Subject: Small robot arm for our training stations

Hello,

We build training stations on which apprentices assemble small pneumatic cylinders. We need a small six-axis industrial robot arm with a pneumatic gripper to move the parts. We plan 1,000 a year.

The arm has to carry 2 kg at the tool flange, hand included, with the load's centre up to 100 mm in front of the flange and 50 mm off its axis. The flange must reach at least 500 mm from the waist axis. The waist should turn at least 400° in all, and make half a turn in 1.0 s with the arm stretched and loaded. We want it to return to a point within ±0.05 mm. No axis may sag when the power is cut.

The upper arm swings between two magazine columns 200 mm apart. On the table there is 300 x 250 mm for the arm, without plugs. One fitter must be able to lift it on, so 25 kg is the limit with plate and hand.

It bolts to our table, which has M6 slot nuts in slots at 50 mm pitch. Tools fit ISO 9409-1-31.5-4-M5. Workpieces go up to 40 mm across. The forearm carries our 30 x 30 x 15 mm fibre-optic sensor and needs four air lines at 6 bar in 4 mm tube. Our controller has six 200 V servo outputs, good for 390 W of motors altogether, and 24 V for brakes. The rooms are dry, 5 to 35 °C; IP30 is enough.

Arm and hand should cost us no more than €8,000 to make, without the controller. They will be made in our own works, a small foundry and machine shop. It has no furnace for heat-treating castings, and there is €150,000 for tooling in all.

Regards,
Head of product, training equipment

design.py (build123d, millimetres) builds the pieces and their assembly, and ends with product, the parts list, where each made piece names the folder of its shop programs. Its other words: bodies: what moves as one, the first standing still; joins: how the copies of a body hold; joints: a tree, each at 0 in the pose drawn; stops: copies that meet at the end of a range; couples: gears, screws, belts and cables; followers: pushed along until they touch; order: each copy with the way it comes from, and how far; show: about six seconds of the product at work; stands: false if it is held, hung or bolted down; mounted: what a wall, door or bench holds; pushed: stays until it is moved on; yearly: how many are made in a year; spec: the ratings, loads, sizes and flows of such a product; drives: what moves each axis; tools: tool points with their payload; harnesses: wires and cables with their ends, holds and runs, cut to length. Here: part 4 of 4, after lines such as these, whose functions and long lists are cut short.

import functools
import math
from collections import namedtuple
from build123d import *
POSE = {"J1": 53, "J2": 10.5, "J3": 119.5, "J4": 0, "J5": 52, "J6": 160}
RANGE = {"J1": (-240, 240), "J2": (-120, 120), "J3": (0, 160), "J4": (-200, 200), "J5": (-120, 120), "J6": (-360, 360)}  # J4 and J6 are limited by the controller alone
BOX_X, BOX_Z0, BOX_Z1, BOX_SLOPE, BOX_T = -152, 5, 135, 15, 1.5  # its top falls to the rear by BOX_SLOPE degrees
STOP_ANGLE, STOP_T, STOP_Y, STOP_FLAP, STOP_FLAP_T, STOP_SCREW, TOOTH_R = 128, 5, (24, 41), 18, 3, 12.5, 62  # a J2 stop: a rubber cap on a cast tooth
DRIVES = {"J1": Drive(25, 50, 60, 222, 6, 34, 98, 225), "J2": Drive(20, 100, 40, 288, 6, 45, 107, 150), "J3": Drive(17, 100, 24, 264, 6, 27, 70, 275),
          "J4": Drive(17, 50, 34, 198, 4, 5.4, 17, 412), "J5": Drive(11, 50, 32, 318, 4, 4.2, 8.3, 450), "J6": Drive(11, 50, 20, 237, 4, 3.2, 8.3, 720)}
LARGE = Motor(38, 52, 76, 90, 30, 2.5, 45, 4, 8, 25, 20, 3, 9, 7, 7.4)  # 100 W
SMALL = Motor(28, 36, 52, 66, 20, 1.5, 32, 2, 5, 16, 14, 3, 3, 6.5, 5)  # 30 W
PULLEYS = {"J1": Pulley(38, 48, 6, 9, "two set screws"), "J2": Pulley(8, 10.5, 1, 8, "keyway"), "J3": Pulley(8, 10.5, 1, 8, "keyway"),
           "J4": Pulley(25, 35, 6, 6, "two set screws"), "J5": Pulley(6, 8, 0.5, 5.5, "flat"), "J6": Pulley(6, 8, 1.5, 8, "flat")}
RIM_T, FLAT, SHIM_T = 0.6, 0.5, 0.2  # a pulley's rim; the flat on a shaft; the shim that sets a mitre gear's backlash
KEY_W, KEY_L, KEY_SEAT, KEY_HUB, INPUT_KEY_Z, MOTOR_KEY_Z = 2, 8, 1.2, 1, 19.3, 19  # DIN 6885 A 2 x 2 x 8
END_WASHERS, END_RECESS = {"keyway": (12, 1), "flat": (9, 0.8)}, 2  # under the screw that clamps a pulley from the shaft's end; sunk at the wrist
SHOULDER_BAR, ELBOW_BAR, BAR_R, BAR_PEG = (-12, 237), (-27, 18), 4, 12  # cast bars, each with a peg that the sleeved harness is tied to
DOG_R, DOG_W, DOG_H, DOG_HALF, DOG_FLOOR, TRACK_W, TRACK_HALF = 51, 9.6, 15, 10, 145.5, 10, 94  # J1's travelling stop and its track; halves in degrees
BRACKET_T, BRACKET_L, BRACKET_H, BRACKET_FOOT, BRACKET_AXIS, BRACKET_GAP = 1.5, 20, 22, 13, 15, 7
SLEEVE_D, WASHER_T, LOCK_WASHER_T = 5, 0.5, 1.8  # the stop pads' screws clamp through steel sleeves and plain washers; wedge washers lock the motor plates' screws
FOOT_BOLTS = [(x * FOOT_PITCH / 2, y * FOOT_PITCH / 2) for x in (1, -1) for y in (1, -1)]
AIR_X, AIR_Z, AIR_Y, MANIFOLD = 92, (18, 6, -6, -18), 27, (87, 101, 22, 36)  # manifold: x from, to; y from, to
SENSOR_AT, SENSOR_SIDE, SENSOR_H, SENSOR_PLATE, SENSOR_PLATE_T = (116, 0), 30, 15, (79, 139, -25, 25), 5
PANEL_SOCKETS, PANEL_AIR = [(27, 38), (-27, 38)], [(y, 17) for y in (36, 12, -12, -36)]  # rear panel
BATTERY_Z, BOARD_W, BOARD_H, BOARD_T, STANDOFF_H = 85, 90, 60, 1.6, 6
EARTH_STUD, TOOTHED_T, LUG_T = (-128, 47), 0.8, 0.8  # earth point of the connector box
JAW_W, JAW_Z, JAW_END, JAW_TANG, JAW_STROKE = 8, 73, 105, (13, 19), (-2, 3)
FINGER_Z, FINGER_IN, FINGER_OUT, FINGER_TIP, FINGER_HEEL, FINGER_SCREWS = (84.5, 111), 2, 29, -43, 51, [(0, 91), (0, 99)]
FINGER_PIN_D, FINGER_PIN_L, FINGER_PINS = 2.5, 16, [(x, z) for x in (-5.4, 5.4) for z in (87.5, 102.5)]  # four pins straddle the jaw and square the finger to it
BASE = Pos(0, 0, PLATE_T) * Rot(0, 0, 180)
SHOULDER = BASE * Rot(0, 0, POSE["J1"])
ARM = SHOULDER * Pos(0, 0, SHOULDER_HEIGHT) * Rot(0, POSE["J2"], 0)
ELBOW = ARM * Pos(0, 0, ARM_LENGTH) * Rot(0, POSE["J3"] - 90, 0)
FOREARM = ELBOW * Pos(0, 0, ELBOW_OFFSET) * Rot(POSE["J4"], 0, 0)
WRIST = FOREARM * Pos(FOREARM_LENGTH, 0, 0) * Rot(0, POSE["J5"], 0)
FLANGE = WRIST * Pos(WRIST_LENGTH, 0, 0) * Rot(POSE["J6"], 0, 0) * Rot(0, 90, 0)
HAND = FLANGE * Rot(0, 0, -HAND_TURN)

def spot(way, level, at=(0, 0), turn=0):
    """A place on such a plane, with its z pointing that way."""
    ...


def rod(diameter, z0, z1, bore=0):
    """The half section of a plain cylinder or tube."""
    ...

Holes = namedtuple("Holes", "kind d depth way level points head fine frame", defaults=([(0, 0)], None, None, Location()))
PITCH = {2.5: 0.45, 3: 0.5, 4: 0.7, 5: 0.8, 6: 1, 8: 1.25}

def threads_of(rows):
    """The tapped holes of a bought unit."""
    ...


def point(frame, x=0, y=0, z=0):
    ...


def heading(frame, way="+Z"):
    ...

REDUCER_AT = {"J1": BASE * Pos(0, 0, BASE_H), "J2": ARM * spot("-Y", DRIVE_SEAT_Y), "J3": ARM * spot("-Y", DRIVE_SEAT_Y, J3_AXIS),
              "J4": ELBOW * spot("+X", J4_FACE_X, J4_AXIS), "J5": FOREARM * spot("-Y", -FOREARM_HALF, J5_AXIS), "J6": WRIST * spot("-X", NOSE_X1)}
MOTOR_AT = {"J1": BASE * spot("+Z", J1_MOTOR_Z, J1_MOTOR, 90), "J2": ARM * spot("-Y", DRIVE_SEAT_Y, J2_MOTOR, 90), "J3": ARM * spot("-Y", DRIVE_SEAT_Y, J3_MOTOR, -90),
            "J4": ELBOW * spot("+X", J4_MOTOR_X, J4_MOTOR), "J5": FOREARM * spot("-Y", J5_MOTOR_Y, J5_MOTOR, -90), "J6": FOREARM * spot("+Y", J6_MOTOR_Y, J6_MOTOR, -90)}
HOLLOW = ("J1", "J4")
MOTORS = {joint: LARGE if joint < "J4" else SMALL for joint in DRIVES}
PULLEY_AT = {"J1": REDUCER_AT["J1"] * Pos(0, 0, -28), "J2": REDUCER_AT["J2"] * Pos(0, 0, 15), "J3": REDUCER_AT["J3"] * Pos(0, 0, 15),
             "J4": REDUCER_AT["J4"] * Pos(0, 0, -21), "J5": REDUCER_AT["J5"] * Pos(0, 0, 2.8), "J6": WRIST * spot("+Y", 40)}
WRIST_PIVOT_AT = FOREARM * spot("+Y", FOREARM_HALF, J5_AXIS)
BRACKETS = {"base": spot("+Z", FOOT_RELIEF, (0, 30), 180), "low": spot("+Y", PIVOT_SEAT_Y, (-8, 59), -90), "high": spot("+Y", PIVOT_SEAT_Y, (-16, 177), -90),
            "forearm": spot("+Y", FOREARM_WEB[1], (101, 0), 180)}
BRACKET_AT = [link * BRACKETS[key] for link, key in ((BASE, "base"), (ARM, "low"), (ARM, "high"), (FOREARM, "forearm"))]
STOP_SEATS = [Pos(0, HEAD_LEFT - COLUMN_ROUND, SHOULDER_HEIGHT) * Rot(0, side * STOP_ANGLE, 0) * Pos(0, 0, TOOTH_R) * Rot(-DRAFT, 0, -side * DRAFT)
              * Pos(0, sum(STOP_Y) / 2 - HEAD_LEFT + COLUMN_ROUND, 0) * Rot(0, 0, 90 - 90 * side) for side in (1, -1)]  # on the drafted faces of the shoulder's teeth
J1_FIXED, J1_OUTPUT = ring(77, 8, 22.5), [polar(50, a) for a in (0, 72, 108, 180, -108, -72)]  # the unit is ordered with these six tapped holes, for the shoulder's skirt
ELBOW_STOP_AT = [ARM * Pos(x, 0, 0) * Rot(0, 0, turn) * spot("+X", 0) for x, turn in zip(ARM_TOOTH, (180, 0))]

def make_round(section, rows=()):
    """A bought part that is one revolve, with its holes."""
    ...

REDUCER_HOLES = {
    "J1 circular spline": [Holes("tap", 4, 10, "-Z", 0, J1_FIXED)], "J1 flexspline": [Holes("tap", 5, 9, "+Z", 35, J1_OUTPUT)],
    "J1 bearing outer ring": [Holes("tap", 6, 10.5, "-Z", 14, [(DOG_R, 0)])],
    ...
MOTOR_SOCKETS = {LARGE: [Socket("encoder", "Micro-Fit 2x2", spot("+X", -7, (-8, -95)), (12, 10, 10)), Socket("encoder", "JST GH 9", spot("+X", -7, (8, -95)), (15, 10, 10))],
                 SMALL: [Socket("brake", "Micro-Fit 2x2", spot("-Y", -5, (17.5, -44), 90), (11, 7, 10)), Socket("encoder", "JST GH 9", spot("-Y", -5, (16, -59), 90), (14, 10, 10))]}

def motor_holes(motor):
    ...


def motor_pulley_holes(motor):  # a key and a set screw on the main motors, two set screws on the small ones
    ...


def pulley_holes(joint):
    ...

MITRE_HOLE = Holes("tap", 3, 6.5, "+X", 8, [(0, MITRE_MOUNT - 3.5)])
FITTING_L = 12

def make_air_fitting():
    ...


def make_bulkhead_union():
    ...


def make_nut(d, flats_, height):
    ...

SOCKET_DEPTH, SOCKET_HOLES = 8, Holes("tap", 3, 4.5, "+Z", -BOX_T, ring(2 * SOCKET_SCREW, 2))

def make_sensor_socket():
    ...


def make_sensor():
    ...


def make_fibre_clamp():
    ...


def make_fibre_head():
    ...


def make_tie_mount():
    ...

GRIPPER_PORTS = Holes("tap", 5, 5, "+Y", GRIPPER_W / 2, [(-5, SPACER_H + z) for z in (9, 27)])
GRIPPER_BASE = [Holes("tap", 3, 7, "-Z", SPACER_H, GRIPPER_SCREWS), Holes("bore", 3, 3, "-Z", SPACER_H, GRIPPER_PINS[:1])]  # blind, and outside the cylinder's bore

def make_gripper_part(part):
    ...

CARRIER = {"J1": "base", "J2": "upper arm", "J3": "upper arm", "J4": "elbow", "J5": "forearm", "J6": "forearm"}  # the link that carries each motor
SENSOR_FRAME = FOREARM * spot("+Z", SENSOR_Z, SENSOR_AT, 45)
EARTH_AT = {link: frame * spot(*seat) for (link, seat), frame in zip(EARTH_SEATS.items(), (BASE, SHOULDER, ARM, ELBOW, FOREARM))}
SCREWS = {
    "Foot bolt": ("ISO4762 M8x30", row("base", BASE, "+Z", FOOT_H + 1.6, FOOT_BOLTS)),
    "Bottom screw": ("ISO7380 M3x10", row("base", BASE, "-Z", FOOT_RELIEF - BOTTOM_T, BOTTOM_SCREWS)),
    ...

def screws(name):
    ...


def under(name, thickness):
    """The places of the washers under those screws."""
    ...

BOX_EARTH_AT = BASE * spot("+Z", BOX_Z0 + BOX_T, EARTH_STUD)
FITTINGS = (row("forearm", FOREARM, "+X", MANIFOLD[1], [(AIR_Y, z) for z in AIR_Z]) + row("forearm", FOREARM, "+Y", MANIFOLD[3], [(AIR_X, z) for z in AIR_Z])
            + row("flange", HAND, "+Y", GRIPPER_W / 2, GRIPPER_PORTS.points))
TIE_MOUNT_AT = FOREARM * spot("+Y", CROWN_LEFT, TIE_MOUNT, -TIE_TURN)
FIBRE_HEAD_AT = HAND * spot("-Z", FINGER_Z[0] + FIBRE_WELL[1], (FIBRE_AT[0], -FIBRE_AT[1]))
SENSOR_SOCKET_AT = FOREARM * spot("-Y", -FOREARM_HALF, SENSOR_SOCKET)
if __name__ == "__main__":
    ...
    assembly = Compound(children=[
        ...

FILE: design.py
        *[place * make_round(rod(SLEEVE_D, -STOP_FLAP_T, 0, 3.2)) for place in under("Shoulder stop screw", WASHER_T)],  # Shoulder stop sleeve
        *[place * make_round(rod(SLEEVE_D, -STOP_T, 0, 3.2)) for place in under("Elbow stop screw", WASHER_T)],  # Elbow stop sleeve
        *[place * make_round(rod(7, 0, WASHER_T, 3.2)) for place in under("Shoulder stop screw", WASHER_T) + under("Elbow stop screw", WASHER_T)],  # Stop washer
        *[place * make_round(rod(9, 0, LOCK_WASHER_T, 4.4)) for place in under("Motor plate screw", LOCK_WASHER_T)],  # Motor plate washer
        *[place * make_round(rod(7, 0, LOCK_WASHER_T, 3.4)) for place in under("Wrist motor plate screw", LOCK_WASHER_T)],  # Wrist motor plate washer
        *[BASE * spot("-X", BOX_X, at) * make_bulkhead_union() for at in PANEL_AIR],  # Air inlet
        *[BASE * spot("+X", BOX_X + BOX_T, at) * make_nut(8, 13, 4) for at in PANEL_AIR],  # Air inlet nut
        *[place * make_air_fitting() for _, place in FITTINGS],  # Air fitting
        SENSOR_SOCKET_AT * make_sensor_socket(),  # Sensor socket-1
        SENSOR_FRAME * make_sensor(),  # Colour sensor-1
        SENSOR_FRAME * make_fibre_clamp(),  # Fibre clamp-1
        FIBRE_HEAD_AT * make_fibre_head(),  # Fibre head-1
        TIE_MOUNT_AT * make_tie_mount(),  # Tie mount-1
        HAND * make_gripper_part("body"),  # Gripper body-1
        HAND * make_gripper_part("cap"),  # Gripper guide-1
        *[HAND * Rot(0, 0, turn) * make_gripper_part("jaw") for turn in (0, 180)],  # Gripper jaw
        *screws("Foot bolt"),  # Foot bolt
        *screws("Bottom screw"),  # Bottom screw
        *screws("Cap screw"),  # Cap screw
        *screws("Box screw"),  # Box screw
        *screws("Socket screw"),  # Socket screw
        *screws("Battery cover screw"),  # Battery cover screw
        *screws("Earth screw"),  # Earth screw
        *screws("Hatch screw"),  # Hatch screw
        *screws("Board screw"),  # Board screw
        *screws("Bracket screw"),  # Bracket screw
        *screws("J1 case screw"),  # J1 case screw
        *screws("J1 output screw"),  # J1 output screw
        *screws("Waist stop screw"),  # Waist stop screw
        *screws("J2 case screw"),  # J2 case screw
        *screws("J2 output screw"),  # J2 output screw
        *screws("J3 case screw"),  # J3 case screw
        *screws("J3 output screw"),  # J3 output screw
        *screws("J4 case screw"),  # J4 case screw
        *screws("J4 output screw"),  # J4 output screw
        *screws("J5 case screw"),  # J5 case screw
        *screws("J5 output screw"),  # J5 output screw
        *screws("J6 case screw"),  # J6 case screw
        *screws("J6 output screw"),  # J6 output screw
        *screws("Pivot screw"),  # Pivot screw
        *screws("Wrist pivot screw"),  # Wrist pivot screw
        *screws("Motor screw"),  # Motor screw
        *screws("Motor plate screw"),  # Motor plate screw
        *screws("Wrist motor plate screw"),  # Wrist motor plate screw
        *screws("Motor set screw"),  # Motor set screw
        *screws("Pulley set screw"),  # Pulley set screw
        *screws("Arm pulley screw"),  # Arm pulley screw
        *screws("Input hub screw with thread lock"),  # Input hub screw with thread lock
        *screws("Wrist pulley screw"),  # Wrist pulley screw
        *screws("Gear set screw"),  # Gear set screw
        *screws("Grease plug"),  # Grease plug
        *screws("Wrist grease plug"),  # Wrist grease plug
        *screws("Shoulder stop screw"),  # Shoulder stop screw
        *screws("Elbow stop screw"),  # Elbow stop screw
        *screws("Arm cover screw"),  # Arm cover screw
        *screws("Side cover screw"),  # Side cover screw
        *screws("Side well screw"),  # Side well screw
        *screws("Back cover screw"),  # Back cover screw
        *screws("Forearm cover screw"),  # Forearm cover screw
        *screws("Fork cover screw"),  # Fork cover screw
        *screws("Manifold screw"),  # Manifold screw

        *screws("Sensor plate screw"),  # Sensor plate screw
        *screws("Sensor screw"),  # Sensor screw
        *screws("Spacer screw"),  # Spacer screw
        *screws("Gripper screw"),  # Gripper screw
        *screws("Gripper plate screw"),  # Gripper plate screw
        *screws("Finger screw"),  # Finger screw
    ])


# ================================================================ pieces
PAINT, PLASTIC = "#deded4 paint", "#deded4 plastic"


def made(material, finish, *names):
    return {name: {"folder": name.lower().replace(" ", "_"), "material": material, "finish": finish} for name in names}


def bought(name, finish, material, grams, threads=()):
    return {"bought": name, "finish": finish, "material": material, "grams": grams} | ({"threads": list(threads)} if threads else {})


def male(d, length, pitch=None):
    return [{"male": True, "d": d, "pitch": pitch or PITCH[d], "from": [0, 0, 0], "to": [0, 0, -length]}]


REDUCER_PARTS = ("circular spline", "flexspline", "wave generator", "bearing inner ring", "bearing outer ring")
REDUCER_GRAMS = {"J1": (330, 560, 400, 190, 320), "J2": (420, 22, 140, 220, 120), "J3": (310, 17, 100, 160, 95),
                 "J4": (100, 150, 95, 75, 120), "J5": (128, 8, 25, 36, 30), "J6": (130, 8, 28, 45, 80)}
MOTOR_PARTS = ("stator", "brake", "encoder", "rotor")
MOTOR_NAMES = {"Main": "AC servo motor 200 V 100 W, 0.32 N m, 6000 rpm, 38 mm frame, with 24 V 7 W holding brake 0.32 N m and absolute encoder",
               "Small": "AC servo motor 200 V 30 W, 0.095 N m, 6000 rpm, 28 mm frame, with 24 V 2.4 W holding brake 0.1 N m and absolute encoder"}
GRIPPER_NAME, SENSOR_NAME = "pneumatic parallel gripper, cylinder 16 mm bore, 6 bar, 5 mm stroke a jaw", "fibre-optic sensor 30 x 30 x 15, 24 V"
PIECES = {
    **made("aluminium A356", PAINT, "Base", "Base cap", "Shoulder", "Upper arm", "Elbow", "Forearm", "Wrist housing"),
    **made("ABS V0", PLASTIC, "Left arm cover", "Right arm cover", "Elbow side cover", "Elbow back cover", "Left forearm cover", "Right forearm cover"),
    **made("steel DC01", PAINT, "Connector box", "Battery cover", "Shoulder hatch"),
    **made("steel DC01", "zinc steel", "Bottom plate", "Cable bracket", "Waist motor plate", "Arm motor plate"),
    **made("aluminium 6061-T6", "aluminium", "Adapter plate", "Elbow motor plate", "Wrist motor plate", "J2 input cover", "J3 input cover", "Sensor plate", "Gripper spacer",
           "Gripper plate", "Left finger", "Right finger"),
    **made("aluminium 6061-T6", "black anodised aluminium", "Air manifold"),
    **made("aluminium 7075-T6", "aluminium", "Arm pivot", "Wrist pivot"), **made("acetal (POM)", "white plastic", "Waist cable tube", "Elbow cable tube"),
    **made("steel C45", "blackened steel", "Input shaft", "Cross shaft", "Waist stop dog"), **made("stainless steel 303", "stainless steel", "Tool flange"),
    **made("rubber NBR", "black rubber", "Shoulder stop pad", "Elbow stop pad"), **made("FR4", "green", "Battery board"),
    **{f"{joint} {part}": bought(f"strain wave reducer size {drive.size}, {drive.ratio}:1, with crossed roller bearing" + {"J1": ", hollow shaft", "J4": ", hollow shaft", "J6": ", front flange"}.get(joint, ""),
                                 "steel", "steel", grams, threads_of(REDUCER_HOLES.get(f"{joint} {part}", ())))
       for joint, drive in DRIVES.items() for part, grams in zip(REDUCER_PARTS, REDUCER_GRAMS[joint])},
    **{f"{size} motor {part}": bought(MOTOR_NAMES[size], finish, "steel", grams, threads_of(motor_holes(motor)) * (part == "stator"))
       for size, motor, masses in (("Main", LARGE, (330, 190, 45, 115)), ("Small", SMALL, (130, 75, 20, 40)))
       for part, finish, grams in zip(MOTOR_PARTS, ("black paint", "dark grey paint", "black plastic", "steel"), masses)},
    **{f"{size} motor pulley": bought(f"flanged timing pulley 3GT, 20 teeth, {motor.shaft} mm bore with {fixing}", "aluminium", "aluminium", grams, threads_of(motor_pulley_holes(motor)))
       for size, motor, fixing, grams in (("Main", LARGE, "keyway", 8), ("Small", SMALL, "two set screws", 6))},
    **{f"{joint} pulley": bought(f"timing pulley 3GT, {DRIVES[joint].teeth} teeth, {wheel.bore} mm bore with {wheel.fixing}", "aluminium", "aluminium", grams, threads_of(pulley_holes(joint)))
       for (joint, wheel), grams in zip(PULLEYS.items(), (41, 21, 6, 11, 9, 4))},
    **{f"{joint} belt": bought(f"toothed belt 3GT, 3 mm pitch, {drive.belt} long, {drive.width} mm wide", "black rubber", "rubber", round(drive.belt * drive.width / 400)) for joint, drive in DRIVES.items()},
    "Mitre gear": bought("hardened bevel gear, module 1, 20 teeth, 1:1", "blackened steel", "steel", 18, threads_of([MITRE_HOLE])),
    **{f"Pivot bearing {race_} ring": bought("sealed ball bearing 6809, 45 x 58 x 7", "steel", "steel", grams) for race_, grams in (("inner", 15), ("outer", 25))},
    **{f"{name} bearing {race_} ring": {"bought": f"BEARING {number}"} for name, number in (("Input", 688), ("Cross shaft", 686), ("Wrist", 6805)) for race_ in ("inner", "outer")},
    # The wave washers are drawn flat, at their fitted height of 1 mm
    "Pivot wave washer": bought("wave washer 45.2 x 49.4, 2.5 high when free", "blackened steel", "spring steel", 1.5),
    "Wrist wave washer": bought("wave washer 25.2 x 28.7, 2 high when free", "blackened steel", "spring steel", 1),
    "Input spacer": bought("ground spacer ring 8.1 x 10 x 2", "steel", "steel", 0.4), "Cross shaft spacer": bought("ground spacer sleeve 6.1 x 8 x 8", "steel", "steel", 1.3),
    "Mitre shim": bought(f"shim ring DIN 988 5 x 10 x {SHIM_T}", "steel", "steel", 0.1),
    **{f"{name} key": bought(f"parallel key DIN 6885 A {KEY_W} x {KEY_W} x {KEY_L}", "steel", "steel", 0.2) for name in ("Input", "Motor")},
    "J2 output washer": bought("hardened washer 6.4 x 11 x 1.6, 300 HV", "blackened steel", "steel", 0.8), "J3 output washer": bought("hardened washer 5.3 x 10 x 1, 300 HV", "blackened steel", "steel", 0.4),
    **{f"{name} washer": bought("large washer 3.2 x {} x {}".format(*END_WASHERS[fixing]), "zinc steel", "steel", grams)
       for name, fixing, grams in (("Arm pulley", "keyway", 0.8), ("Input hub", "keyway", 0.8), ("Wrist pulley", "flat", 0.3))},
    "Cap pin": {"bought": "ISO2338 5x10"}, "Flange pin": {"bought": "ISO2338 3x10"}, "Gripper pin": {"bought": "ISO2338 3x12"},
    "Finger pin": {"bought": f"ISO2338 {FINGER_PIN_D}x{FINGER_PIN_L}", "finish": "blackened steel"},
    "Shaft seal": bought("rotary lip seal 10 x 16 x 4 NBR", "black rubber", "rubber NBR", 1),
    "J2 O-ring": bought("O-ring 51 x 1.5 NBR", "black rubber", "rubber NBR", 0.4), "J3 O-ring": bought("O-ring 43 x 1.5 NBR", "black rubber", "rubber NBR", 0.3),
    "Foot washer": {"bought": "ISO7089 M8"}, "Foot pin": {"bought": "ISO2338 6x24"}, "Tool pin": {"bought": "ISO2338 5x10"}, "Standoff": {"bought": f"STANDOFF M3x{STANDOFF_H}"},
    "Clinch nut": {"bought": "CLINCH M3"}, "Earth stud": {"bought": "STUD M4x10"}, "Earth nut": {"bought": "ISO4032 M4"}, "Stop washer": {"bought": "ISO7089 M3"},
    "Earth washer": bought("toothed lock washer DIN 6798 A 4.3", "zinc steel", "spring steel", 0.2),
    "Shoulder stop sleeve": bought(f"spacer sleeve 3.2 x 5 x {STOP_FLAP_T}", "zinc steel", "steel", 0.3), "Elbow stop sleeve": bought(f"spacer sleeve 3.2 x 5 x {STOP_T}", "zinc steel", "steel", 0.5),
    "Motor plate washer": bought("wedge lock washer 4.4 x 9 x 1.8", "zinc steel", "steel", 0.7), "Wrist motor plate washer": bought("wedge lock washer 3.4 x 7 x 1.8", "zinc steel", "steel", 0.4),
    "Power socket": bought("keyed rectangular panel connector with M3 brass inserts, 32 solder contacts, 400 V 5 A", "black plastic", "PBT", 35, threads_of([SOCKET_HOLES])),
    "Signal socket": bought("keyed rectangular panel connector with M3 brass inserts, 50 solder contacts, screened", "dark grey plastic", "PBT", 35, threads_of([SOCKET_HOLES])),
    "Air inlet": bought("push-in bulkhead union for 4 mm tube", "chrome", "brass", 7, male(8, 14, 0.75)), "Air inlet nut": {"bought": "ISO4035 M8x0.75"},
    "Air fitting": bought("push-in fitting M5 for 4 mm tube, with sealing ring", "#2a2d30 plastic", "brass", 3, male(5, 3.5)),
    "Sensor socket": bought("M8 panel socket with leads, 4 poles", "chrome", "brass", 6, male(8, 8, 1)),
    "Colour sensor": bought(SENSOR_NAME, "#d4d6d8 plastic", "PBT", 16), "Fibre clamp": bought(SENSOR_NAME, "black plastic", "PBT", 2),
    "Fibre head": bought("fibre-optic sensing tip M4", "chrome", "brass", 2, male(4, 6)), "Tie mount": bought("self-adhesive cable tie mount 14 x 14", "white plastic", "PA6", 0.5),
    "Gripper body": bought(GRIPPER_NAME, "aluminium", "aluminium", 100, threads_of([GRIPPER_PORTS, *GRIPPER_BASE])), "Gripper guide": bought(GRIPPER_NAME, "black plastic", "aluminium", 44),
    "Gripper jaw": bought(GRIPPER_NAME, "steel", "steel", 20, threads_of([Holes("tap", 3, 6, "+Y", JAW_TANG[1], FINGER_SCREWS)])),
    **{name: {"bought": size, "finish": "zinc steel"} for name, (size, _) in SCREWS.items()}}


# ================================================================ bodies, joins and joints
def copies(name, *numbers):
    return [f"{name}-{k}" for k in numbers or [1]]


def firsts(*names):
    return [f"{name}-1" for name in names]


def motor(joint, *parts):
    k = int(joint[1]) - 1
    return [f"{('Main', 'Small')[k // 3]} motor {part}-{k % 3 + 1}" for part in parts or MOTOR_PARTS]


def reducer(joint, *parts):
    return [f"{joint} {part}-1" for part in parts or REDUCER_PARTS]


def rings(name, *numbers):
    return copies(f"{name} bearing inner ring", *numbers) + copies(f"{name} bearing outer ring", *numbers)


BODIES = {
    "base": firsts("Adapter plate", "Base", "Bottom plate", "Base cap", "Cable bracket", "Waist motor plate") + reducer("J1", "circular spline", "bearing inner ring"),
    "shoulder": firsts("Shoulder", "Shoulder hatch", "Waist cable tube", "Pivot bearing outer ring") + copies("Shoulder stop pad", 1, 2) + copies("Stop washer", 1, 2)
    + reducer("J1", "flexspline", "bearing outer ring") + reducer("J2", "flexspline", "bearing inner ring"),
    "upper arm": firsts("Upper arm", "Left arm cover", "Right arm cover", "J2 input cover", "J3 input cover", "J2 O-ring", "J3 O-ring")
    + [copy for name in ("Arm pivot", "Pivot bearing inner ring", "Pivot wave washer", "Arm motor plate", "Shaft seal", "Elbow stop pad") for copy in copies(name, 1, 2)]
    + copies("Cable bracket", 2, 3) + copies("Stop washer", 3, 4, 5, 6) + copies("Input bearing outer ring", 1, 2, 3, 4)
    + reducer("J2", "circular spline", "bearing outer ring") + reducer("J3", "circular spline", "bearing outer ring"),
    "elbow": firsts("Elbow", "Elbow side cover", "Elbow back cover", "Elbow motor plate") + ["Pivot bearing outer ring-2"]
    + reducer("J3", "flexspline", "bearing inner ring") + reducer("J4", "circular spline", "bearing inner ring"),
    "forearm": firsts("Forearm", "Left forearm cover", "Right forearm cover", "Elbow cable tube", "Air manifold", "Sensor plate", "Colour sensor", "Fibre clamp", "Sensor socket",
                      "Tie mount", "Wrist pivot", "Wrist bearing inner ring", "Wrist wave washer") + copies("Wrist motor plate", 1, 2) + copies("Cable bracket", 4) + copies("Air fitting", *range(1, 9))
    + copies("Cross shaft bearing outer ring", 1, 2) + reducer("J4", "flexspline", "bearing outer ring") + reducer("J5", "circular spline", "bearing outer ring"),
    "wrist": firsts("Wrist housing", "Wrist bearing outer ring") + reducer("J5", "flexspline", "bearing inner ring") + reducer("J6", "circular spline", "bearing outer ring"),
    "flange": firsts("Tool flange", "Flange pin", "Tool pin", "Gripper spacer", "Gripper plate", "Gripper body", "Gripper guide") + copies("Gripper pin", 1, 2) + copies("Air fitting", 9, 10)
    + reducer("J6", "flexspline", "bearing inner ring"),
    "left jaw": ["Gripper jaw-1", "Left finger-1", *copies("Finger pin", 1, 2, 3, 4)], "right jaw": ["Gripper jaw-2", "Right finger-1", "Fibre head-1", *copies("Finger pin", 5, 6, 7, 8)],
    "waist dog": ["Waist stop dog-1"],
    "cross shaft": firsts("Cross shaft", "Cross shaft spacer", "J6 pulley", "Mitre gear", "Mitre shim") + copies("Cross shaft bearing inner ring", 1, 2),
    **{f"{joint} input": reducer(joint, "wave generator") + (["Mitre gear-2", "Mitre shim-2"] if joint == "J6" else [f"{joint} pulley-1"]) for joint in DRIVES},
    **{f"{joint} rotor": motor(joint, "rotor", "pulley") + [f"Motor key-{joint[1]}"] * (MOTORS[joint] is LARGE) for joint in DRIVES}}
BODIES["J2 input"] += ["Input shaft-1", "Input spacer-1", "Input key-1", *copies("Input bearing inner ring", 1, 2)]
BODIES["J3 input"] += ["Input shaft-2", "Input spacer-2", "Input key-2", *copies("Input bearing inner ring", 3, 4)]
for axis_name, carrier in CARRIER.items():
    BODIES[carrier] += motor(axis_name, "stator", "brake", "encoder") + [f"{axis_name} belt-1"]
UNDER_SCREWS = {**{f"{name} screw": [f"{name} washer"] for name in ("Motor plate", "Wrist motor plate", "J2 output", "J3 output", "Arm pulley", "Wrist pulley", "Earth")},
                "Input hub screw with thread lock": ["Input hub washer"],
                **{f"{name} screw": [f"{name} sleeve"] for name in ("Shoulder stop", "Elbow stop")}}
for screw_name, (_, screw_places) in SCREWS.items():
    for number, (carrier, _) in enumerate(screw_places, 1):
        BODIES[carrier] += [f"{name}-{number}" for name in (screw_name, *UNDER_SCREWS.get(screw_name, ()))]

# The standoffs, the clinch nuts and the earth stud are clinched into their sheets; the m6 pins are drawn at their nominal size
JOINS = [[a, b, "press"] for a, b in [
    ("Waist cable tube-1", "Shoulder-1"), ("Elbow cable tube-1", "Forearm-1"), ("Tool pin-1", "Tool flange-1"),
    *((pin, "Adapter plate-1") for pin in copies("Foot pin", 1, 2)), *((post, "Battery cover-1") for post in copies("Standoff", 1, 2, 3, 4)),
    *((f"Clinch nut-{k}", "Bottom plate-1" if k < 3 else "Connector box-1") for k in (1, 2, 3, 4)), ("Earth stud-1", "Connector box-1"), ("Wrist bearing outer ring-1", "Wrist housing-1"),
    ("Pivot bearing outer ring-1", "Shoulder-1"), ("Pivot bearing outer ring-2", "Elbow-1"), ("Flange pin-1", "Tool flange-1"),
    *((f"Finger pin-{k}", "Left finger-1" if k < 5 else "Right finger-1") for k in range(1, 9)),
    *(pair for k in (1, 2) for pair in ((f"Shaft seal-{k}", f"J{k + 1} input cover-1"), (f"Input shaft-{k}", f"J{k + 1} wave generator-1"), (f"Cross shaft bearing inner ring-{k}", "Cross shaft-1"),
                                        (f"Cap pin-{k}", "Base-1"), (f"Gripper pin-{k}", "Gripper plate-1"))),
    *((f"Input bearing inner ring-{k}", f"Input shaft-{(k + 1) // 2}") for k in (1, 2, 3, 4))]]
JOINS.append(["Tie mount-1", "Left forearm cover-1", "glue"])

LINKS = ["base", "shoulder", "upper arm", "elbow", "forearm", "wrist", "flange"]
AXES = {"J1": (SHOULDER, "+Z"), "J2": (ARM, "+Y"), "J3": (ELBOW, "+Y"), "J4": (FOREARM, "+X"), "J5": (WRIST, "+Y"), "J6": (FLANGE, "+Z")}


def hinge(name, on, moves, place, joint):
    return {"name": name, "type": "hinge", "on": on, "moves": moves, "at": point(place), "axis": heading(*AXES[joint])}


JOINTS = [*(hinge(joint, LINKS[k], LINKS[k + 1], REDUCER_AT[joint] if joint in ("J1", "J4") else AXES[joint][0], joint) | {"range": [end - POSE[joint] for end in RANGE[joint]]}
            for k, joint in enumerate(DRIVES)),
          *({"name": name, "type": "slide", "on": "flange", "moves": name, "at": point(HAND, 0, 0, JAW_Z), "axis": heading(HAND, way), "range": list(JAW_STROKE)}
            for name, way in (("left jaw", "+Y"), ("right jaw", "-Y"))),
          *(hinge(f"{joint} input", "wrist" if joint == "J6" else CARRIER[joint], f"{joint} input", REDUCER_AT[joint], joint) for joint in DRIVES),
          hinge("waist dog", "base", "waist dog", REDUCER_AT["J1"], "J1") | {"range": [DOG_HALF - TRACK_HALF, TRACK_HALF - DOG_HALF]},
          hinge("cross shaft", "wrist", "cross shaft", WRIST_PIVOT_AT, "J5"),  # its bearings are in the forearm's pivot, on the same axis; its angle is counted from the wrist
          *(hinge(f"{joint} rotor", CARRIER[joint], f"{joint} rotor", MOTOR_AT[joint], "J5" if joint == "J6" else joint) for joint in DRIVES)]
COUPLES = [*({"follows": f"{joint} input", "drive": joint, "ratio": drive.ratio * (1 if joint == "J2" else -1), "between": reducer(joint, "wave generator", "flexspline"), "unit": True}
             for joint, drive in DRIVES.items()),
           {"follows": "cross shaft", "drive": "J6 input", "ratio": -1, "between": copies("Mitre gear", 1, 2)},
           *({"follows": f"{joint} rotor", "drive": "cross shaft" if joint == "J6" else f"{joint} input", "between": [*motor(joint, "pulley"), f"{joint} pulley-1"], "belt": f"{joint} belt-1"}
             for joint in DRIVES)]


# ================================================================ order of assembly
def put(names, frame, way, travel):
    return {"put": [names] if isinstance(names, str) else names, "from": heading(frame, way), "travel": travel}


def screw_in(name, *numbers):
    size, places = SCREWS[name]
    numbers = numbers or range(1, len(places) + 1)
    return put(copies(name, *numbers), places[numbers[0] - 1][1], "+Z", float(size.split("x")[1]) + 1)


def on_washers(name, *numbers, travel=13):
    """Washers, then their screws."""
    step = screw_in(f"{name} screw", *numbers) | {"travel": travel}
    return [step | {"put": copies(f"{name} washer", *numbers)}, step]


def from_side(name, frame, rise, aside):
    """Brought in sideways under an overhang, then lowered."""
    return {"put": [name], "path": [heading(frame, (0, 0, rise)), heading(frame, (*aside, 0))]}


def group(name, first, *steps):
    return {"group": name, "steps": [{"put": [first] if isinstance(first, str) else first}, *steps]}


def motor_group(joint, plate):
    """A motor with its plate and pulley, built aside."""
    k, frame = int(joint[1]), MOTOR_AT[joint]
    before, own = [MOTORS[other] for other in DRIVES if other < joint], MOTORS[joint]
    screw, set_screw = 1 + sum(other.screws for other in before), 1 + sum(len(motor_pulley_holes(other)) for other in before)
    return group(f"{joint} motor", motor(joint), put(plate, frame, "+Z", 30), screw_in("Motor screw", *range(screw, screw + own.screws)), *[put(f"Motor key-{k}", frame, "+Y", 5)] * (own is LARGE),
                 put(motor(joint, "pulley"), frame, "+Z", 25), *(screw_in("Motor set screw", set_screw + n) for n in range(len(motor_pulley_holes(own)))))


def driven_pulley(joint):
    fixing, frame = PULLEYS[joint].fixing, PULLEY_AT[joint]
    k = [other for other in DRIVES if PULLEYS[other].fixing == fixing].index(joint) + 1
    if joint in HOLLOW:
        return [put(f"{joint} pulley-1", frame, "-Z", 25), screw_in("Pulley set screw", 2 * k - 1), screw_in("Pulley set screw", 2 * k)]
    keyed = fixing == "keyway"
    return [*[put(f"Input key-{k}", frame, "+Y", 5)] * keyed, put(f"{joint} pulley-1", frame, "+Z", 25), *on_washers("Arm pulley" if keyed else "Wrist pulley", k)]


def stop_pad(name, k, frame, washers):
    """A rubber pad with its sleeves, washers and screws."""
    own = range((k - 1) * len(washers) + 1, k * len(washers) + 1)
    return [put(f"{name} stop pad-{k}", frame, "+Z", 20), put(copies(f"{name} stop sleeve", *own), frame, "+Z", 10), put(copies("Stop washer", *washers), frame, "+Z", 10), screw_in(f"{name} stop screw", *own)]


def belt(joint):
    return {"put": [f"{joint} belt-1"], "in_place": "wound"}  # an endless belt, slipped over both pulleys with the motor slid inward, then tensioned


def arm_joint(joint, k):
    """Reducer from the right, output screws from the left, then the input cover, the hollow pivot from the left and the motor."""
    frame, generator = REDUCER_AT[joint], reducer(joint, "wave generator")
    return [put([part for part in reducer(joint) if part not in generator], frame, "+Z", 70),
            *on_washers(f"{joint} output", *range(1, len(SCREWS[f"{joint} output screw"][1]) + 1), travel=120),
            group(f"{joint} input shaft", f"Input shaft-{k}", put(rings("Input", 2 * k - 1), frame, "+Z", 25)),
            group(f"{joint} input cover", f"{joint} input cover-1", put(f"@{joint} input shaft", frame, "-Z", 30), put(f"Input spacer-{k}", frame, "+Z", 20),
                  put(rings("Input", 2 * k), frame, "+Z", 18), put(f"Shaft seal-{k}", frame, "-Z", 18), *driven_pulley(joint),
                  put(f"{joint} O-ring-1", frame, "-Z", 20), put(generator, frame, "-Z", 12),
                  put(f"Input hub washer-{k}", frame, "-Z", 13), screw_in("Input hub screw with thread lock", k) | {"travel": 13}),
            put(f"@{joint} input cover", frame, "+Z", 50), screw_in(f"{joint} case screw"), screw_in("Grease plug", k) | {"travel": 25},
            group(f"{joint} pivot", f"Arm pivot-{k}", put(f"Pivot wave washer-{k}", ARM, "-Y", 12)), put(f"@{joint} pivot", ARM, "+Y", 45), screw_in("Pivot screw", *range(4 * k - 3, 4 * k + 1)),
            motor_group(joint, f"Arm motor plate-{k}"), put(f"@{joint} motor", frame, "+Z", 140), *on_washers("Motor plate", 2 * k + 1, 2 * k + 2), belt(joint)]


# The belts of J1 and J4 run round the harness. A new one is passed over its unplugged outer end, with the motor's plate off its posts. The other four come off under one cover each.
# Each bearing is pressed by the ring that is tight, while the other slides.
ORDER = [
    {"put": ["Base-1"]}, put(copies("Cap pin", 1, 2), BASE, "+Z", 10),
    group("J1 gear", reducer("J1"), screw_in("Waist stop screw")),
    group("waist", "Base cap-1", put("Waist stop dog-1", BASE, "+Z", 40), put("@J1 gear", BASE, "+Z", 70), screw_in("J1 case screw"), *driven_pulley("J1"),
          motor_group("J1", "Waist motor plate-1"), put("@J1 motor", BASE, "-Z", 35), *on_washers("Motor plate", 1, 2), belt("J1")),
    put("@waist", BASE, "+Z", 150), screw_in("Cap screw"),
    group("shoulder", "Shoulder-1", put("Waist cable tube-1", SHOULDER, "-Z", 20), put(rings("Pivot", 1), SHOULDER, "+Y", 15),
          *(step for k, seat in enumerate(STOP_SEATS, 1) for step in stop_pad("Shoulder", k, SHOULDER * seat, [k]))),
    put("@shoulder", BASE, "+Z", 80), *(from_side(f"J1 output screw-{k}", SHOULDER, 30, at) for k, at in enumerate(J1_OUTPUT, 1)),
    group("upper arm", "Upper arm-1", *(step for k, at in enumerate(ELBOW_STOP_AT, 1) for step in stop_pad("Elbow", k, at, [2 * k + 1, 2 * k + 2])),
          put(copies("Cable bracket", 2, 3), ARM, "+Y", 35), screw_in("Bracket screw", 3, 4, 5, 6)),
    put("@upper arm", ARM, "+Z", 130), *arm_joint("J2", 1),
    group("wrist", "Wrist housing-1", put(rings("Wrist"), WRIST, "+Y", 15), screw_in("Wrist grease plug")),
    group("J6 gear", reducer("J6"), put("Mitre shim-2", WRIST, "-X", 20), put("Mitre gear-2", WRIST, "-X", 20), screw_in("Gear set screw", 2) | {"travel": 8}),
    group("cross shaft", "Cross shaft-1", put(rings("Cross shaft", 1), WRIST, "+Y", 30)),
    group("wrist pivot", "Wrist pivot-1", put("@cross shaft", WRIST, "-Y", 35), put("Cross shaft spacer-1", WRIST, "+Y", 25), put(rings("Cross shaft", 2), WRIST, "+Y", 15), *driven_pulley("J6"),
          put("Wrist wave washer-1", WRIST, "-Y", 25), put("Mitre shim-1", WRIST, "-Y", 20), put("Mitre gear-1", WRIST, "-Y", 20), screw_in("Gear set screw", 1) | {"travel": 8}),
    group("tool flange", "Tool flange-1", put("Flange pin-1", FLANGE, "-Z", 10), put("Tool pin-1", FLANGE, "+Z", 10)),
    group("forearm", "Forearm-1", put("Elbow cable tube-1", FOREARM, "-X", 20), put(reducer("J4"), FOREARM, "-X", 50), screw_in("J4 output screw"), *driven_pulley("J4"),
          put("Cable bracket-4", FOREARM, "+Y", 60), screw_in("Bracket screw", 7, 8), put("Sensor socket-1", FOREARM, "-Y", 12),
          put("@wrist", FOREARM, "+X", 90), put(reducer("J5"), FOREARM, "-Y", 25), screw_in("J5 case screw"), screw_in("J5 output screw") | {"travel": 65}, *driven_pulley("J5"),
          put("@J6 gear", WRIST, "+X", 55), screw_in("J6 case screw"), put("@tool flange", FLANGE, "+Z", 10), screw_in("J6 output screw"),
          put("@wrist pivot", FOREARM, "+Y", 35), screw_in("Wrist pivot screw"),
          motor_group("J5", "Wrist motor plate-1"), put("@J5 motor", FOREARM, "-Y", 80), *on_washers("Wrist motor plate", 1, 2), belt("J5"),
          motor_group("J6", "Wrist motor plate-2"), put("@J6 motor", FOREARM, "+Y", 80), *on_washers("Wrist motor plate", 3, 4), belt("J6")),
    group("elbow", "Elbow-1", put(rings("Pivot", 2), ELBOW, "+Y", 15), put("@forearm", ELBOW, "+X", 45), screw_in("J4 case screw") | {"travel": 125},
          motor_group("J4", "Elbow motor plate-1"), belt("J4"), put("@J4 motor", ELBOW, "-Y", 40), *on_washers("Motor plate", 7, 8, travel=110)),
    put("@elbow", ARM, "+Z", 100), *arm_joint("J3", 2),
    group("manifold", "Air manifold-1", put(copies("Air fitting", 1, 2, 3, 4), FOREARM, "+X", 6), put(copies("Air fitting", 5, 6, 7, 8), FOREARM, "+Y", 6)),
    put("@manifold", FOREARM, "+Y", 20), screw_in("Manifold screw"),
    group("connector box", "Connector box-1", put(copies("Clinch nut", 3, 4), BASE, "+X", 5), put("Earth stud-1", BASE, "-Z", 12), put("Earth washer-6", BASE, "+Z", 12), put("Earth nut-1", BASE, "+Z", 10),
          put(["Power socket-1", "Signal socket-1"], BASE, "+X", 65), screw_in("Socket screw"),
          put(copies("Air inlet", 1, 2, 3, 4), BASE, "-X", 20), *(put(f"Air inlet nut-{k}", BASE, "+X", 15) for k in (1, 2, 3, 4))),
    *(step for k in range(1, len(EARTH_AT) + 1) for step in on_washers("Earth", k)), put("@connector box", BASE, "-X", 30), screw_in("Box screw", 1, 2, 3), screw_in("Box screw", 4, 5, 6),
    group("battery", "Battery cover-1", put(copies("Standoff", 1, 2, 3, 4), BASE, "-X", 10), put("Battery board-1", BASE, "+X", 10), screw_in("Board screw")),
    put("@battery", BASE, "-X", 40), screw_in("Battery cover screw"),
    group("bottom", "Bottom plate-1", put(copies("Clinch nut", 1, 2), BASE, "-Z", 5), put("Cable bracket-1", BASE, "+Z", 10), screw_in("Bracket screw", 1, 2)),
    put("@bottom", BASE, "-Z", 35), screw_in("Bottom screw"), put("Shoulder hatch-1", SHOULDER, "-Y", 10), screw_in("Hatch screw"),
    put("Left arm cover-1", ARM, "+Y", 20), screw_in("Arm cover screw", 1, 2, 3, 4), put("Right arm cover-1", ARM, "-Y", 20), screw_in("Arm cover screw", 5, 6, 7, 8),
    put("Elbow side cover-1", ELBOW, "-Y", 45), screw_in("Side cover screw"), screw_in("Side well screw") | {"travel": 45}, put("Elbow back cover-1", ELBOW, "-X", 20), screw_in("Back cover screw"),
    put("Left forearm cover-1", FOREARM, "+Y", 25), screw_in("Forearm cover screw", 1, 2), screw_in("Fork cover screw"),
    put("Right forearm cover-1", FOREARM, "-Y", 25), screw_in("Forearm cover screw", 3, 4, 5, 6),
    group("adapter", "Adapter plate-1", put(copies("Foot pin", 1, 2), BASE, "+Z", 15)), put("@adapter", BASE, "-Z", 30),
    *(step for k, (_, y) in enumerate(FOOT_BOLTS, 1) for step in (from_side(f"Foot washer-{k}", BASE, 10, (0, y)), from_side(f"Foot bolt-{k}", BASE, 35, (0, y)))),
    put("Sensor plate-1", FOREARM, "+Z", 10), screw_in("Sensor plate screw"), put(["Colour sensor-1", "Fibre clamp-1"], FOREARM, "+Z", 15), screw_in("Sensor screw"),
    put("Tie mount-1", FOREARM, "+Y", 10), put("Gripper spacer-1", HAND, "+Z", 10), screw_in("Spacer screw") | {"travel": 35},
    group("gripper plate", "Gripper plate-1", put(copies("Gripper pin", 1, 2), HAND, "-Z", 15)),
    group("gripper", ["Gripper body-1", "Gripper guide-1", *copies("Gripper jaw", 1, 2)], put("@gripper plate", HAND, "-Z", 10), screw_in("Gripper screw")),
    put("@gripper", HAND, "+Z", 15), screw_in("Gripper plate screw"), put(copies("Air fitting", 9, 10), HAND, "+Y", 6),
    group("left finger", "Left finger-1", put(copies("Finger pin", 1, 2, 3, 4), HAND, "+Y", 20)), put("@left finger", HAND, "+Y", 25), screw_in("Finger screw", 1, 2),
    group("right finger", "Right finger-1", put(copies("Finger pin", 5, 6, 7, 8), HAND, "-Y", 20), put("Fibre head-1", HAND, "-Z", 15)), put("@right finger", HAND, "-Y", 25), screw_in("Finger screw", 3, 4)]

# ================================================================ wiring
# The controller's cabinet holds the fuses, the servo amplifiers, the brake outputs and the stop circuit, which cuts their supply; its two cables end at the base's sockets.
# Power socket, 4 contacts an axis: U, V, W from that axis's amplifier (200 V; 0.9 A, 2.7 A peak for J1-J3; 0.4 A, 1.2 A peak for J4-J6) and the motor's earth.
# Its contacts 25 to 30 earth base, shoulder, upper arm, elbow, forearm and connector box, each by a lead of its own (0.06 ohm to the forearm).
# Signal socket, 5 contacts an axis: 5 V 0.1 A, the encoder's RS-485 pair and its screen; 31-34: 24 V 0.1 A and two inputs for the sensor on the forearm;
# 35-46: the brakes (24 V; 0.3 A for J1-J3, 0.1 A for J4-J6). No plug carries both 200 V and a low voltage.
# Battery board: 3.6 V, under 1 mA, with a pair of wires to each encoder. Four 4 mm hoses take 6 bar from the station's valves to the forearm; two go on to the gripper.
def end(copy, by, place, way="+Z", row="+X"):
    return {"on": copy, "by": by, "at": point(place), "out": heading(place, way), "row": heading(place, row)}


def hold(place, way, on):
    """A cable tie on that copy, or a loose breakout that goes with that link."""
    return {"at": point(place), "along": heading(place, way), "body" if on in LINKS else "tie": on}


def led(frame, *places):
    return [point(frame, *at) for at in places]


def contacts(place, across_, count, pitch):
    """The solder cups behind a socket, row by row."""
    rows = math.ceil(count / across_)
    return {"pins": {str(k + 1): point(place, (k % across_ - (across_ - 1) / 2) * pitch, (k // across_ - (rows - 1) / 2) * pitch) for k in range(count)}}


def hose(start, finish, colour="blue"):
    return {"kind": f"{colour} PU hose 4x2.5", "d": 4, "from": start, "to": finish}


def inline(way, mate):
    """One half of the plug pair that parts the sensor socket's tail from the harness."""
    return {"by": "PicoBlade 4", "body": "forearm", "at": point(TOOL_PLUG), "out": heading(TOOL_PLUG, way), "row": heading(TOOL_PLUG, "+X"), "mates": mate}


def sleeved(*via):
    return {"via": list(via), "cover": "braid"}


PANEL_CUPS = [BASE * spot("+X", BOX_X + SOCKET_DEPTH, at) for at in PANEL_SOCKETS]
MOUTHS = [place * Pos(0, 0, FITTING_L) for _, place in FITTINGS]
SENSOR_NETS = [("+24V", "brown"), ("IN2", "white"), ("0V", "blue"), ("IN1", "black")]  # IEC 61076-2-104 pin order
POWER_NETS = [("U", "red"), ("V", "white"), ("W", "black"), ("PE", "green-yellow")]
BRAKE_NETS = [("BK+", "yellow"), ("BK-", "orange")]
EARTH_WAYS = {"base": "-X", "shoulder": "+Y", "upper arm": "-Y", "elbow": "-X", "forearm": "+X"}  # the way each lug points
TOOL_PLUG = FOREARM * spot("+Y", 0, (128, -31))
ENCODER_NETS = [("5V", "red"), ("GND", "black"), ("D+", "blue"), ("D-", "white"), ("SCREEN", "grey")]
ARM_HARNESS = {  # both panel sockets are soldered to it on the bench, though the order lists them with the connector box
    "name": "Arm", "after": "J3 belt-1",
    "ends": {"power": end("Power socket-1", "solder", PANEL_CUPS[0]) | contacts(PANEL_CUPS[0], 8, 32, 3.8),
             "signal": end("Signal socket-1", "solder", PANEL_CUPS[1]) | contacts(PANEL_CUPS[1], 10, 50, 2.8),
             **{f"{link} earth": end(f"Earth screw-{k}", "ring M4", EARTH_AT[link] * Pos(0, 0, TOOTHED_T), way, "+Z") for k, (link, way) in enumerate(EARTH_WAYS.items(), 1)},
             "box earth": end("Earth stud-1", "ring M4", BOX_EARTH_AT * Pos(0, 0, TOOTHED_T), "-Y", "+Z"),
             "battery": {"board": "Battery board-1", "ref": "J1"}, "tool": inline("+Z", "Sensor socket.plug"),
             **{f"inlet{k}": end(f"Air inlet-{k}", "fitting", BASE * spot("+X", BOX_X + 14, at)) for k, at in enumerate(PANEL_AIR, 1)},
             **{f"air{k}": end(f"Air fitting-{k}", "fitting", MOUTHS[k - 1]) | {"after": "Manifold screw-1"} for k in (1, 2, 3, 4)},
             **{use + joint[1]: end(*motor(joint, socket.part), socket.plug, MOTOR_AT[joint] * socket.place) | {"keyed": "axis number on a sleeve, and length"}
                for joint in DRIVES for use, socket in zip(("motor", "encoder"), MOTOR_SOCKETS[MOTORS[joint]])}},
    "holds": {"neck": hold(BASE * Pos(-82, 30, 25), "+X", "base"), "arm": hold(ARM * Pos(-16, 67, 108), "+Z", "upper arm"),
              **{key: hold(place * Pos(0, 0, BRACKET_AXIS), "+X", f"Cable bracket-{k}") for k, (key, place) in enumerate(zip(BRACKETS, BRACKET_AT), 1)},
              "shoulder": hold(SHOULDER * Pos(SHOULDER_BAR[0] + 12, 0, SHOULDER_BAR[1] - BAR_PEG + 4), "+Z", "Shoulder-1"),
              "elbow": hold(ELBOW * Pos(ELBOW_BAR[0] + 11, 0, ELBOW_BAR[1] + BAR_PEG - 4), "+Z", "Elbow-1")},
    "runs": [["power", 90, "base earth"], ["power", 55, "box earth"], ["power", 80, "neck"], ["signal", 110, "neck"], ["battery", 140, "neck"],
             *([f"inlet{k}", length, "neck"] for k, length in enumerate((68, 75, 88, 105), 1)), ["neck", 84, "base"],
             ["neck", 68, *led(BASE, (-46, 23, 15)), "motor1"], ["neck", 58, *led(BASE, (-57, 20, 15)), "encoder1"],
             sleeved("base", 490, *led(BASE, (38, 24, 26), (54, -10, 32), (24, -44, 38), (-10, -22, 46), (0, 20, 54), (34, 30, 62), (42, -2, 72), (10, -6, 90), (0, 0, 115), (0, 0, 195)), "shoulder"),
             ["shoulder", 62, "shoulder earth"], ["low", 62, "upper arm earth"], ["elbow", 52, "elbow earth"], ["forearm", 62, "forearm earth"],
             sleeved("shoulder", 316, *led(SHOULDER, (0, 0, 290), (0, 22, 308)), *led(ARM, (0, 50, -3), (10, 66, -28), (-12, 67, -36), (-28, 67, -10), (-16, 67, 28)), "low"),
             ["low", 51, "arm"], ["arm", 71, "high"], ["low", 90, "motor3"], ["low", 90, "encoder3"],
             ["arm", 75, *led(ARM, (-2, 56, 130)), "motor2"], ["arm", 120, *led(ARM, (-20, 66, 130), (-8, 54, 144), (0, 43, 128)), "encoder2"],
             sleeved("high", 170, *led(ARM, (-8, 66, 208), (0, 50, 228)), *led(ELBOW, (-2, 26, -4), (-13, 5, 4)), "elbow"),
             ["elbow", 62, "motor4"], ["elbow", 62, "encoder4"],
             sleeved("elbow", 340, *led(ELBOW, (-12, -8, 55), (8, -16, 76), (30, -2, 80), (26, 22, 80), (-4, 30, 78), (-34, 22, 70), (-42, 6, 56), (-20, 3, 50), (10, 0, 50), (36, 0, 50), (86, 0, 50)), "forearm"),
             *(["forearm", 72, *led(FOREARM, (120, -2, z / 4), (131, 12, z / 2)), f"air{k}"] for k, z in enumerate(AIR_Z, 1)),
             ["forearm", 52, "motor5"], ["forearm", 58, "encoder5"], ["forearm", 85, *led(FOREARM, (135, -7, 19)), "motor6"], ["forearm", 90, *led(FOREARM, (135, -18, 19)), "encoder6"],
             ["forearm", 58, "tool"]],
    "wires": [*([f"J{k} {net}", f"power.{4 * k - 4 + pin}", f"motor{k}.{pin}", f"AWG{26 if k < 4 else 28} PTFE flex {colour}", 0 if net == "PE" else 0.9 if k < 4 else 0.4]
                for k in range(1, 7) for pin, (net, colour) in enumerate(POWER_NETS, 1)),
              *(["PE", f"power.{pin}", f"{piece} earth.1", "AWG20 PTFE flex green-yellow"] for pin, piece in enumerate((*EARTH_AT, "box"), 25)),
              *([f"J{k} {net}", f"signal.{32 + 2 * k + pin}", f"encoder{k}.{pin + 7}", f"AWG28 PTFE flex {colour}", 0.3 if k < 4 else 0.1]
                for k in range(1, 7) for pin, (net, colour) in enumerate(BRAKE_NETS, 1)),
              *([net, f"battery.{6 * pin - 6 + k}", f"encoder{k}.{pin + 5}", f"AWG28 PTFE flex {colour}", 0.001]
                for k in range(1, 7) for pin, (net, colour) in enumerate((("BAT+", "violet"), ("BAT-", "grey")), 1)),
              *([net, f"signal.{30 + pin}", f"tool.{pin}", f"AWG28 PTFE flex {colour}", 0.1] for pin, (net, colour) in enumerate(SENSOR_NETS, 1))],
    "cables": [*({"kind": "5x0.05 screened twisted robot cable", "d": 2.6, "from": "signal", "to": f"encoder{k}",
                  "cores": [[f"J{k} {net}", str(5 * k - 5 + pin), str(pin), colour, 0.1] for pin, (net, colour) in enumerate(ENCODER_NETS, 1)]} for k in range(1, 7)),
               *(hose(f"inlet{k}", f"air{k}") for k in (1, 2, 3, 4))]}
SOCKET_TAIL = {
    "name": "Sensor socket", "after": "Sensor socket-1",
    "ends": {"socket": end("Sensor socket-1", "lead", SENSOR_SOCKET_AT * spot("-Z", -8)), "plug": inline("-Z", "Arm.tool")},
    "runs": [["socket", 30, "plug"]],
    "wires": [[net, f"socket.{pin}", f"plug.{pin}", f"AWG28 PTFE flex {colour}", 0.1] for pin, (net, colour) in enumerate(SENSOR_NETS, 1)]}
HAND_HARNESS = {  # its bow winds round the gripper through all of J6, at any angle of J5; the wrap ends close to the guide, which clears the forearm
    "name": "Hand",
    "ends": {**{f"air{k}": end(f"Air fitting-{k}", "fitting", MOUTHS[k - 1]) for k in (5, 6, 9, 10)},
             "clamp": end("Fibre clamp-1", "lead", SENSOR_FRAME * spot("+X", SENSOR_SIDE / 2 + 7, (4, SENSOR_H / 2))), "head": end("Fibre head-1", "lead", FIBRE_HEAD_AT * Pos(0, 0, 6))},
    "holds": {"pair": hold(FOREARM * Pos(106, 84, 8), (4, 2, 0), "forearm"), "join": hold(FOREARM * Pos(198, 66, 28), (8, -3, 0), "forearm"),
              "mount": hold(TIE_MOUNT_AT * Pos(0, 0, 9), (18, 0, 1), "Tie mount-1"), "part": hold(HAND * Pos(12, 30, 76), (-1, 5, -3), "flange")},
    "runs": [["air5", 43, "pair"], ["air6", 41, "pair"], {"via": ["pair", 98, *led(FOREARM, (132, 88, 10), (166, 78, 20)), "join"], "cover": "ties"}, ["clamp", 92, "join"],
             {"via": ["join", 265, *led(FOREARM, (236, 66, 28), (260, 70, 6), (250, 80, -26), (212, 84, -42), (182, 76, -30), (190, 62, 0)), "mount"],  # spare loop
              "cover": "blue spiral"},
             {"via": ["mount", 465, *led(SHOULDER, (318, 84, 437), (384, 99, 435), (445, 100, 416), (442, 84, 358), (402, 64, 306), (347, 42, 262)), "part"], "cover": "blue spiral"},
             ["part", 66, *led(HAND, (2, 46, 48)), "air9"], ["part", 44, *led(HAND, (2, 44, 62)), "air10"], ["part", 150, *led(HAND, (30, 18, 50), (54, 4, 34), (52, -8, 56)), "head"]],
    "cables": [hose("air5", "air9"), hose("air6", "air10", "black"), {"kind": "black plastic fibre, high-flex", "d": 2.2, "from": "clamp", "to": "head"}]}

SENSOR_LEAD = {
    "name": "Sensor lead",
    "ends": {"sensor": end("Colour sensor-1", "M8 4", SENSOR_FRAME * Rot(0, 0, 225) * spot("+X", 24, (0, SENSOR_H / 2))), "socket": end("Sensor socket-1", "M8 4", SENSOR_SOCKET_AT * Pos(0, 0, 12))},
    "runs": [["sensor", 130, *led(FOREARM, (118, -92, 48), (122, -112, 10), (125, -100, -22)), "socket"]],
    "cables": [{"kind": "grey 4x0.14 PUR sensor cable", "d": 3.5, "from": "sensor", "to": "socket", "cores": [[net, str(pin), str(pin), colour, 0.1] for pin, (net, colour) in enumerate(SENSOR_NETS, 1)]}]}

product = {
    "name": "Six-axis industrial robot arm, 2 kg, with pneumatic gripper",
    "yearly": 1000,
    "pieces": PIECES, "bodies": BODIES, "joins": JOINS, "joints": JOINTS, "couples": COUPLES, "order": ORDER, "harnesses": [ARM_HARNESS, SOCKET_TAIL, HAND_HARNESS, SENSOR_LEAD],
    "stops": [{"joint": name, "at": end, "between": [f"Gripper jaw-{k}", "Gripper guide-1"]} for k, name in enumerate(("left jaw", "right jaw"), 1) for end in JAW_STROKE],
    "followers": [{"joint": "waist dog", "between": ["Waist stop dog-1", "Waist stop screw-1"], "pushed": True}],
    "drives": [*({"joint": joint, "by": motor(joint, "stator", "rotor"), "rated": drive.rated, "peak": drive.peak, "speed": drive.speed, "brake": True} | ({"with": "J5"} if joint == "J6" else {})
                 for joint, drive in DRIVES.items()),
               *({"joint": name, "by": ["Gripper body-1", f"Gripper jaw-{k}"], "rated": 60, "peak": 60, "speed": 120}  # one piston moves both jaws together
                 for k, name in enumerate(("left jaw", "right jaw"), 1))],
    "tools": [{"on": "Tool flange-1", "at": point(FLANGE), "payload_kg": 2}],
    "stands": False, "mounted": ["Adapter plate-1"],
    "show": [{"move": {"J2": 22, "J3": 8, "J5": -32, "left jaw": 3, "right jaw": 3}, "seconds": 1},
             {"move": {"left jaw": -1, "right jaw": -1}, "seconds": 0.3},
             {"move": {"J2": -15, "J3": -25, "J5": 38}, "seconds": 0.8},
             {"move": {"J1": -60, "J3": -50, "J4": 90, "J5": -10, "J6": -90}, "seconds": 1.2},
             {"move": {"J1": -120, "J2": 35, "J3": -15, "J4": 0, "J5": -22, "J6": -180}, "seconds": 1.3},
             {"move": {"left jaw": 3, "right jaw": 3}, "seconds": 0.3},
             {"move": {"J1": 0, "J2": 0, "J3": 0, "J5": 0, "J6": 0, "left jaw": 0, "right jaw": 0}, "seconds": 1.4}],
    "spec": {"grams": 19000 + 1250 + 550, "watts": 390, "ip": 30,  # the arm, its adapter plate, and the hand with its sensor
             "mates": [["Tool flange-1", "PCD 31.5"]],
             "flows": [{"of": "air", "bar": 6, "in": point(FITTINGS[k][1], 0, 0, 1.5), "out": point(FITTINGS[k + 4][1], 0, 0, 1.5), "bore": 1.8} for k in range(4)]}}
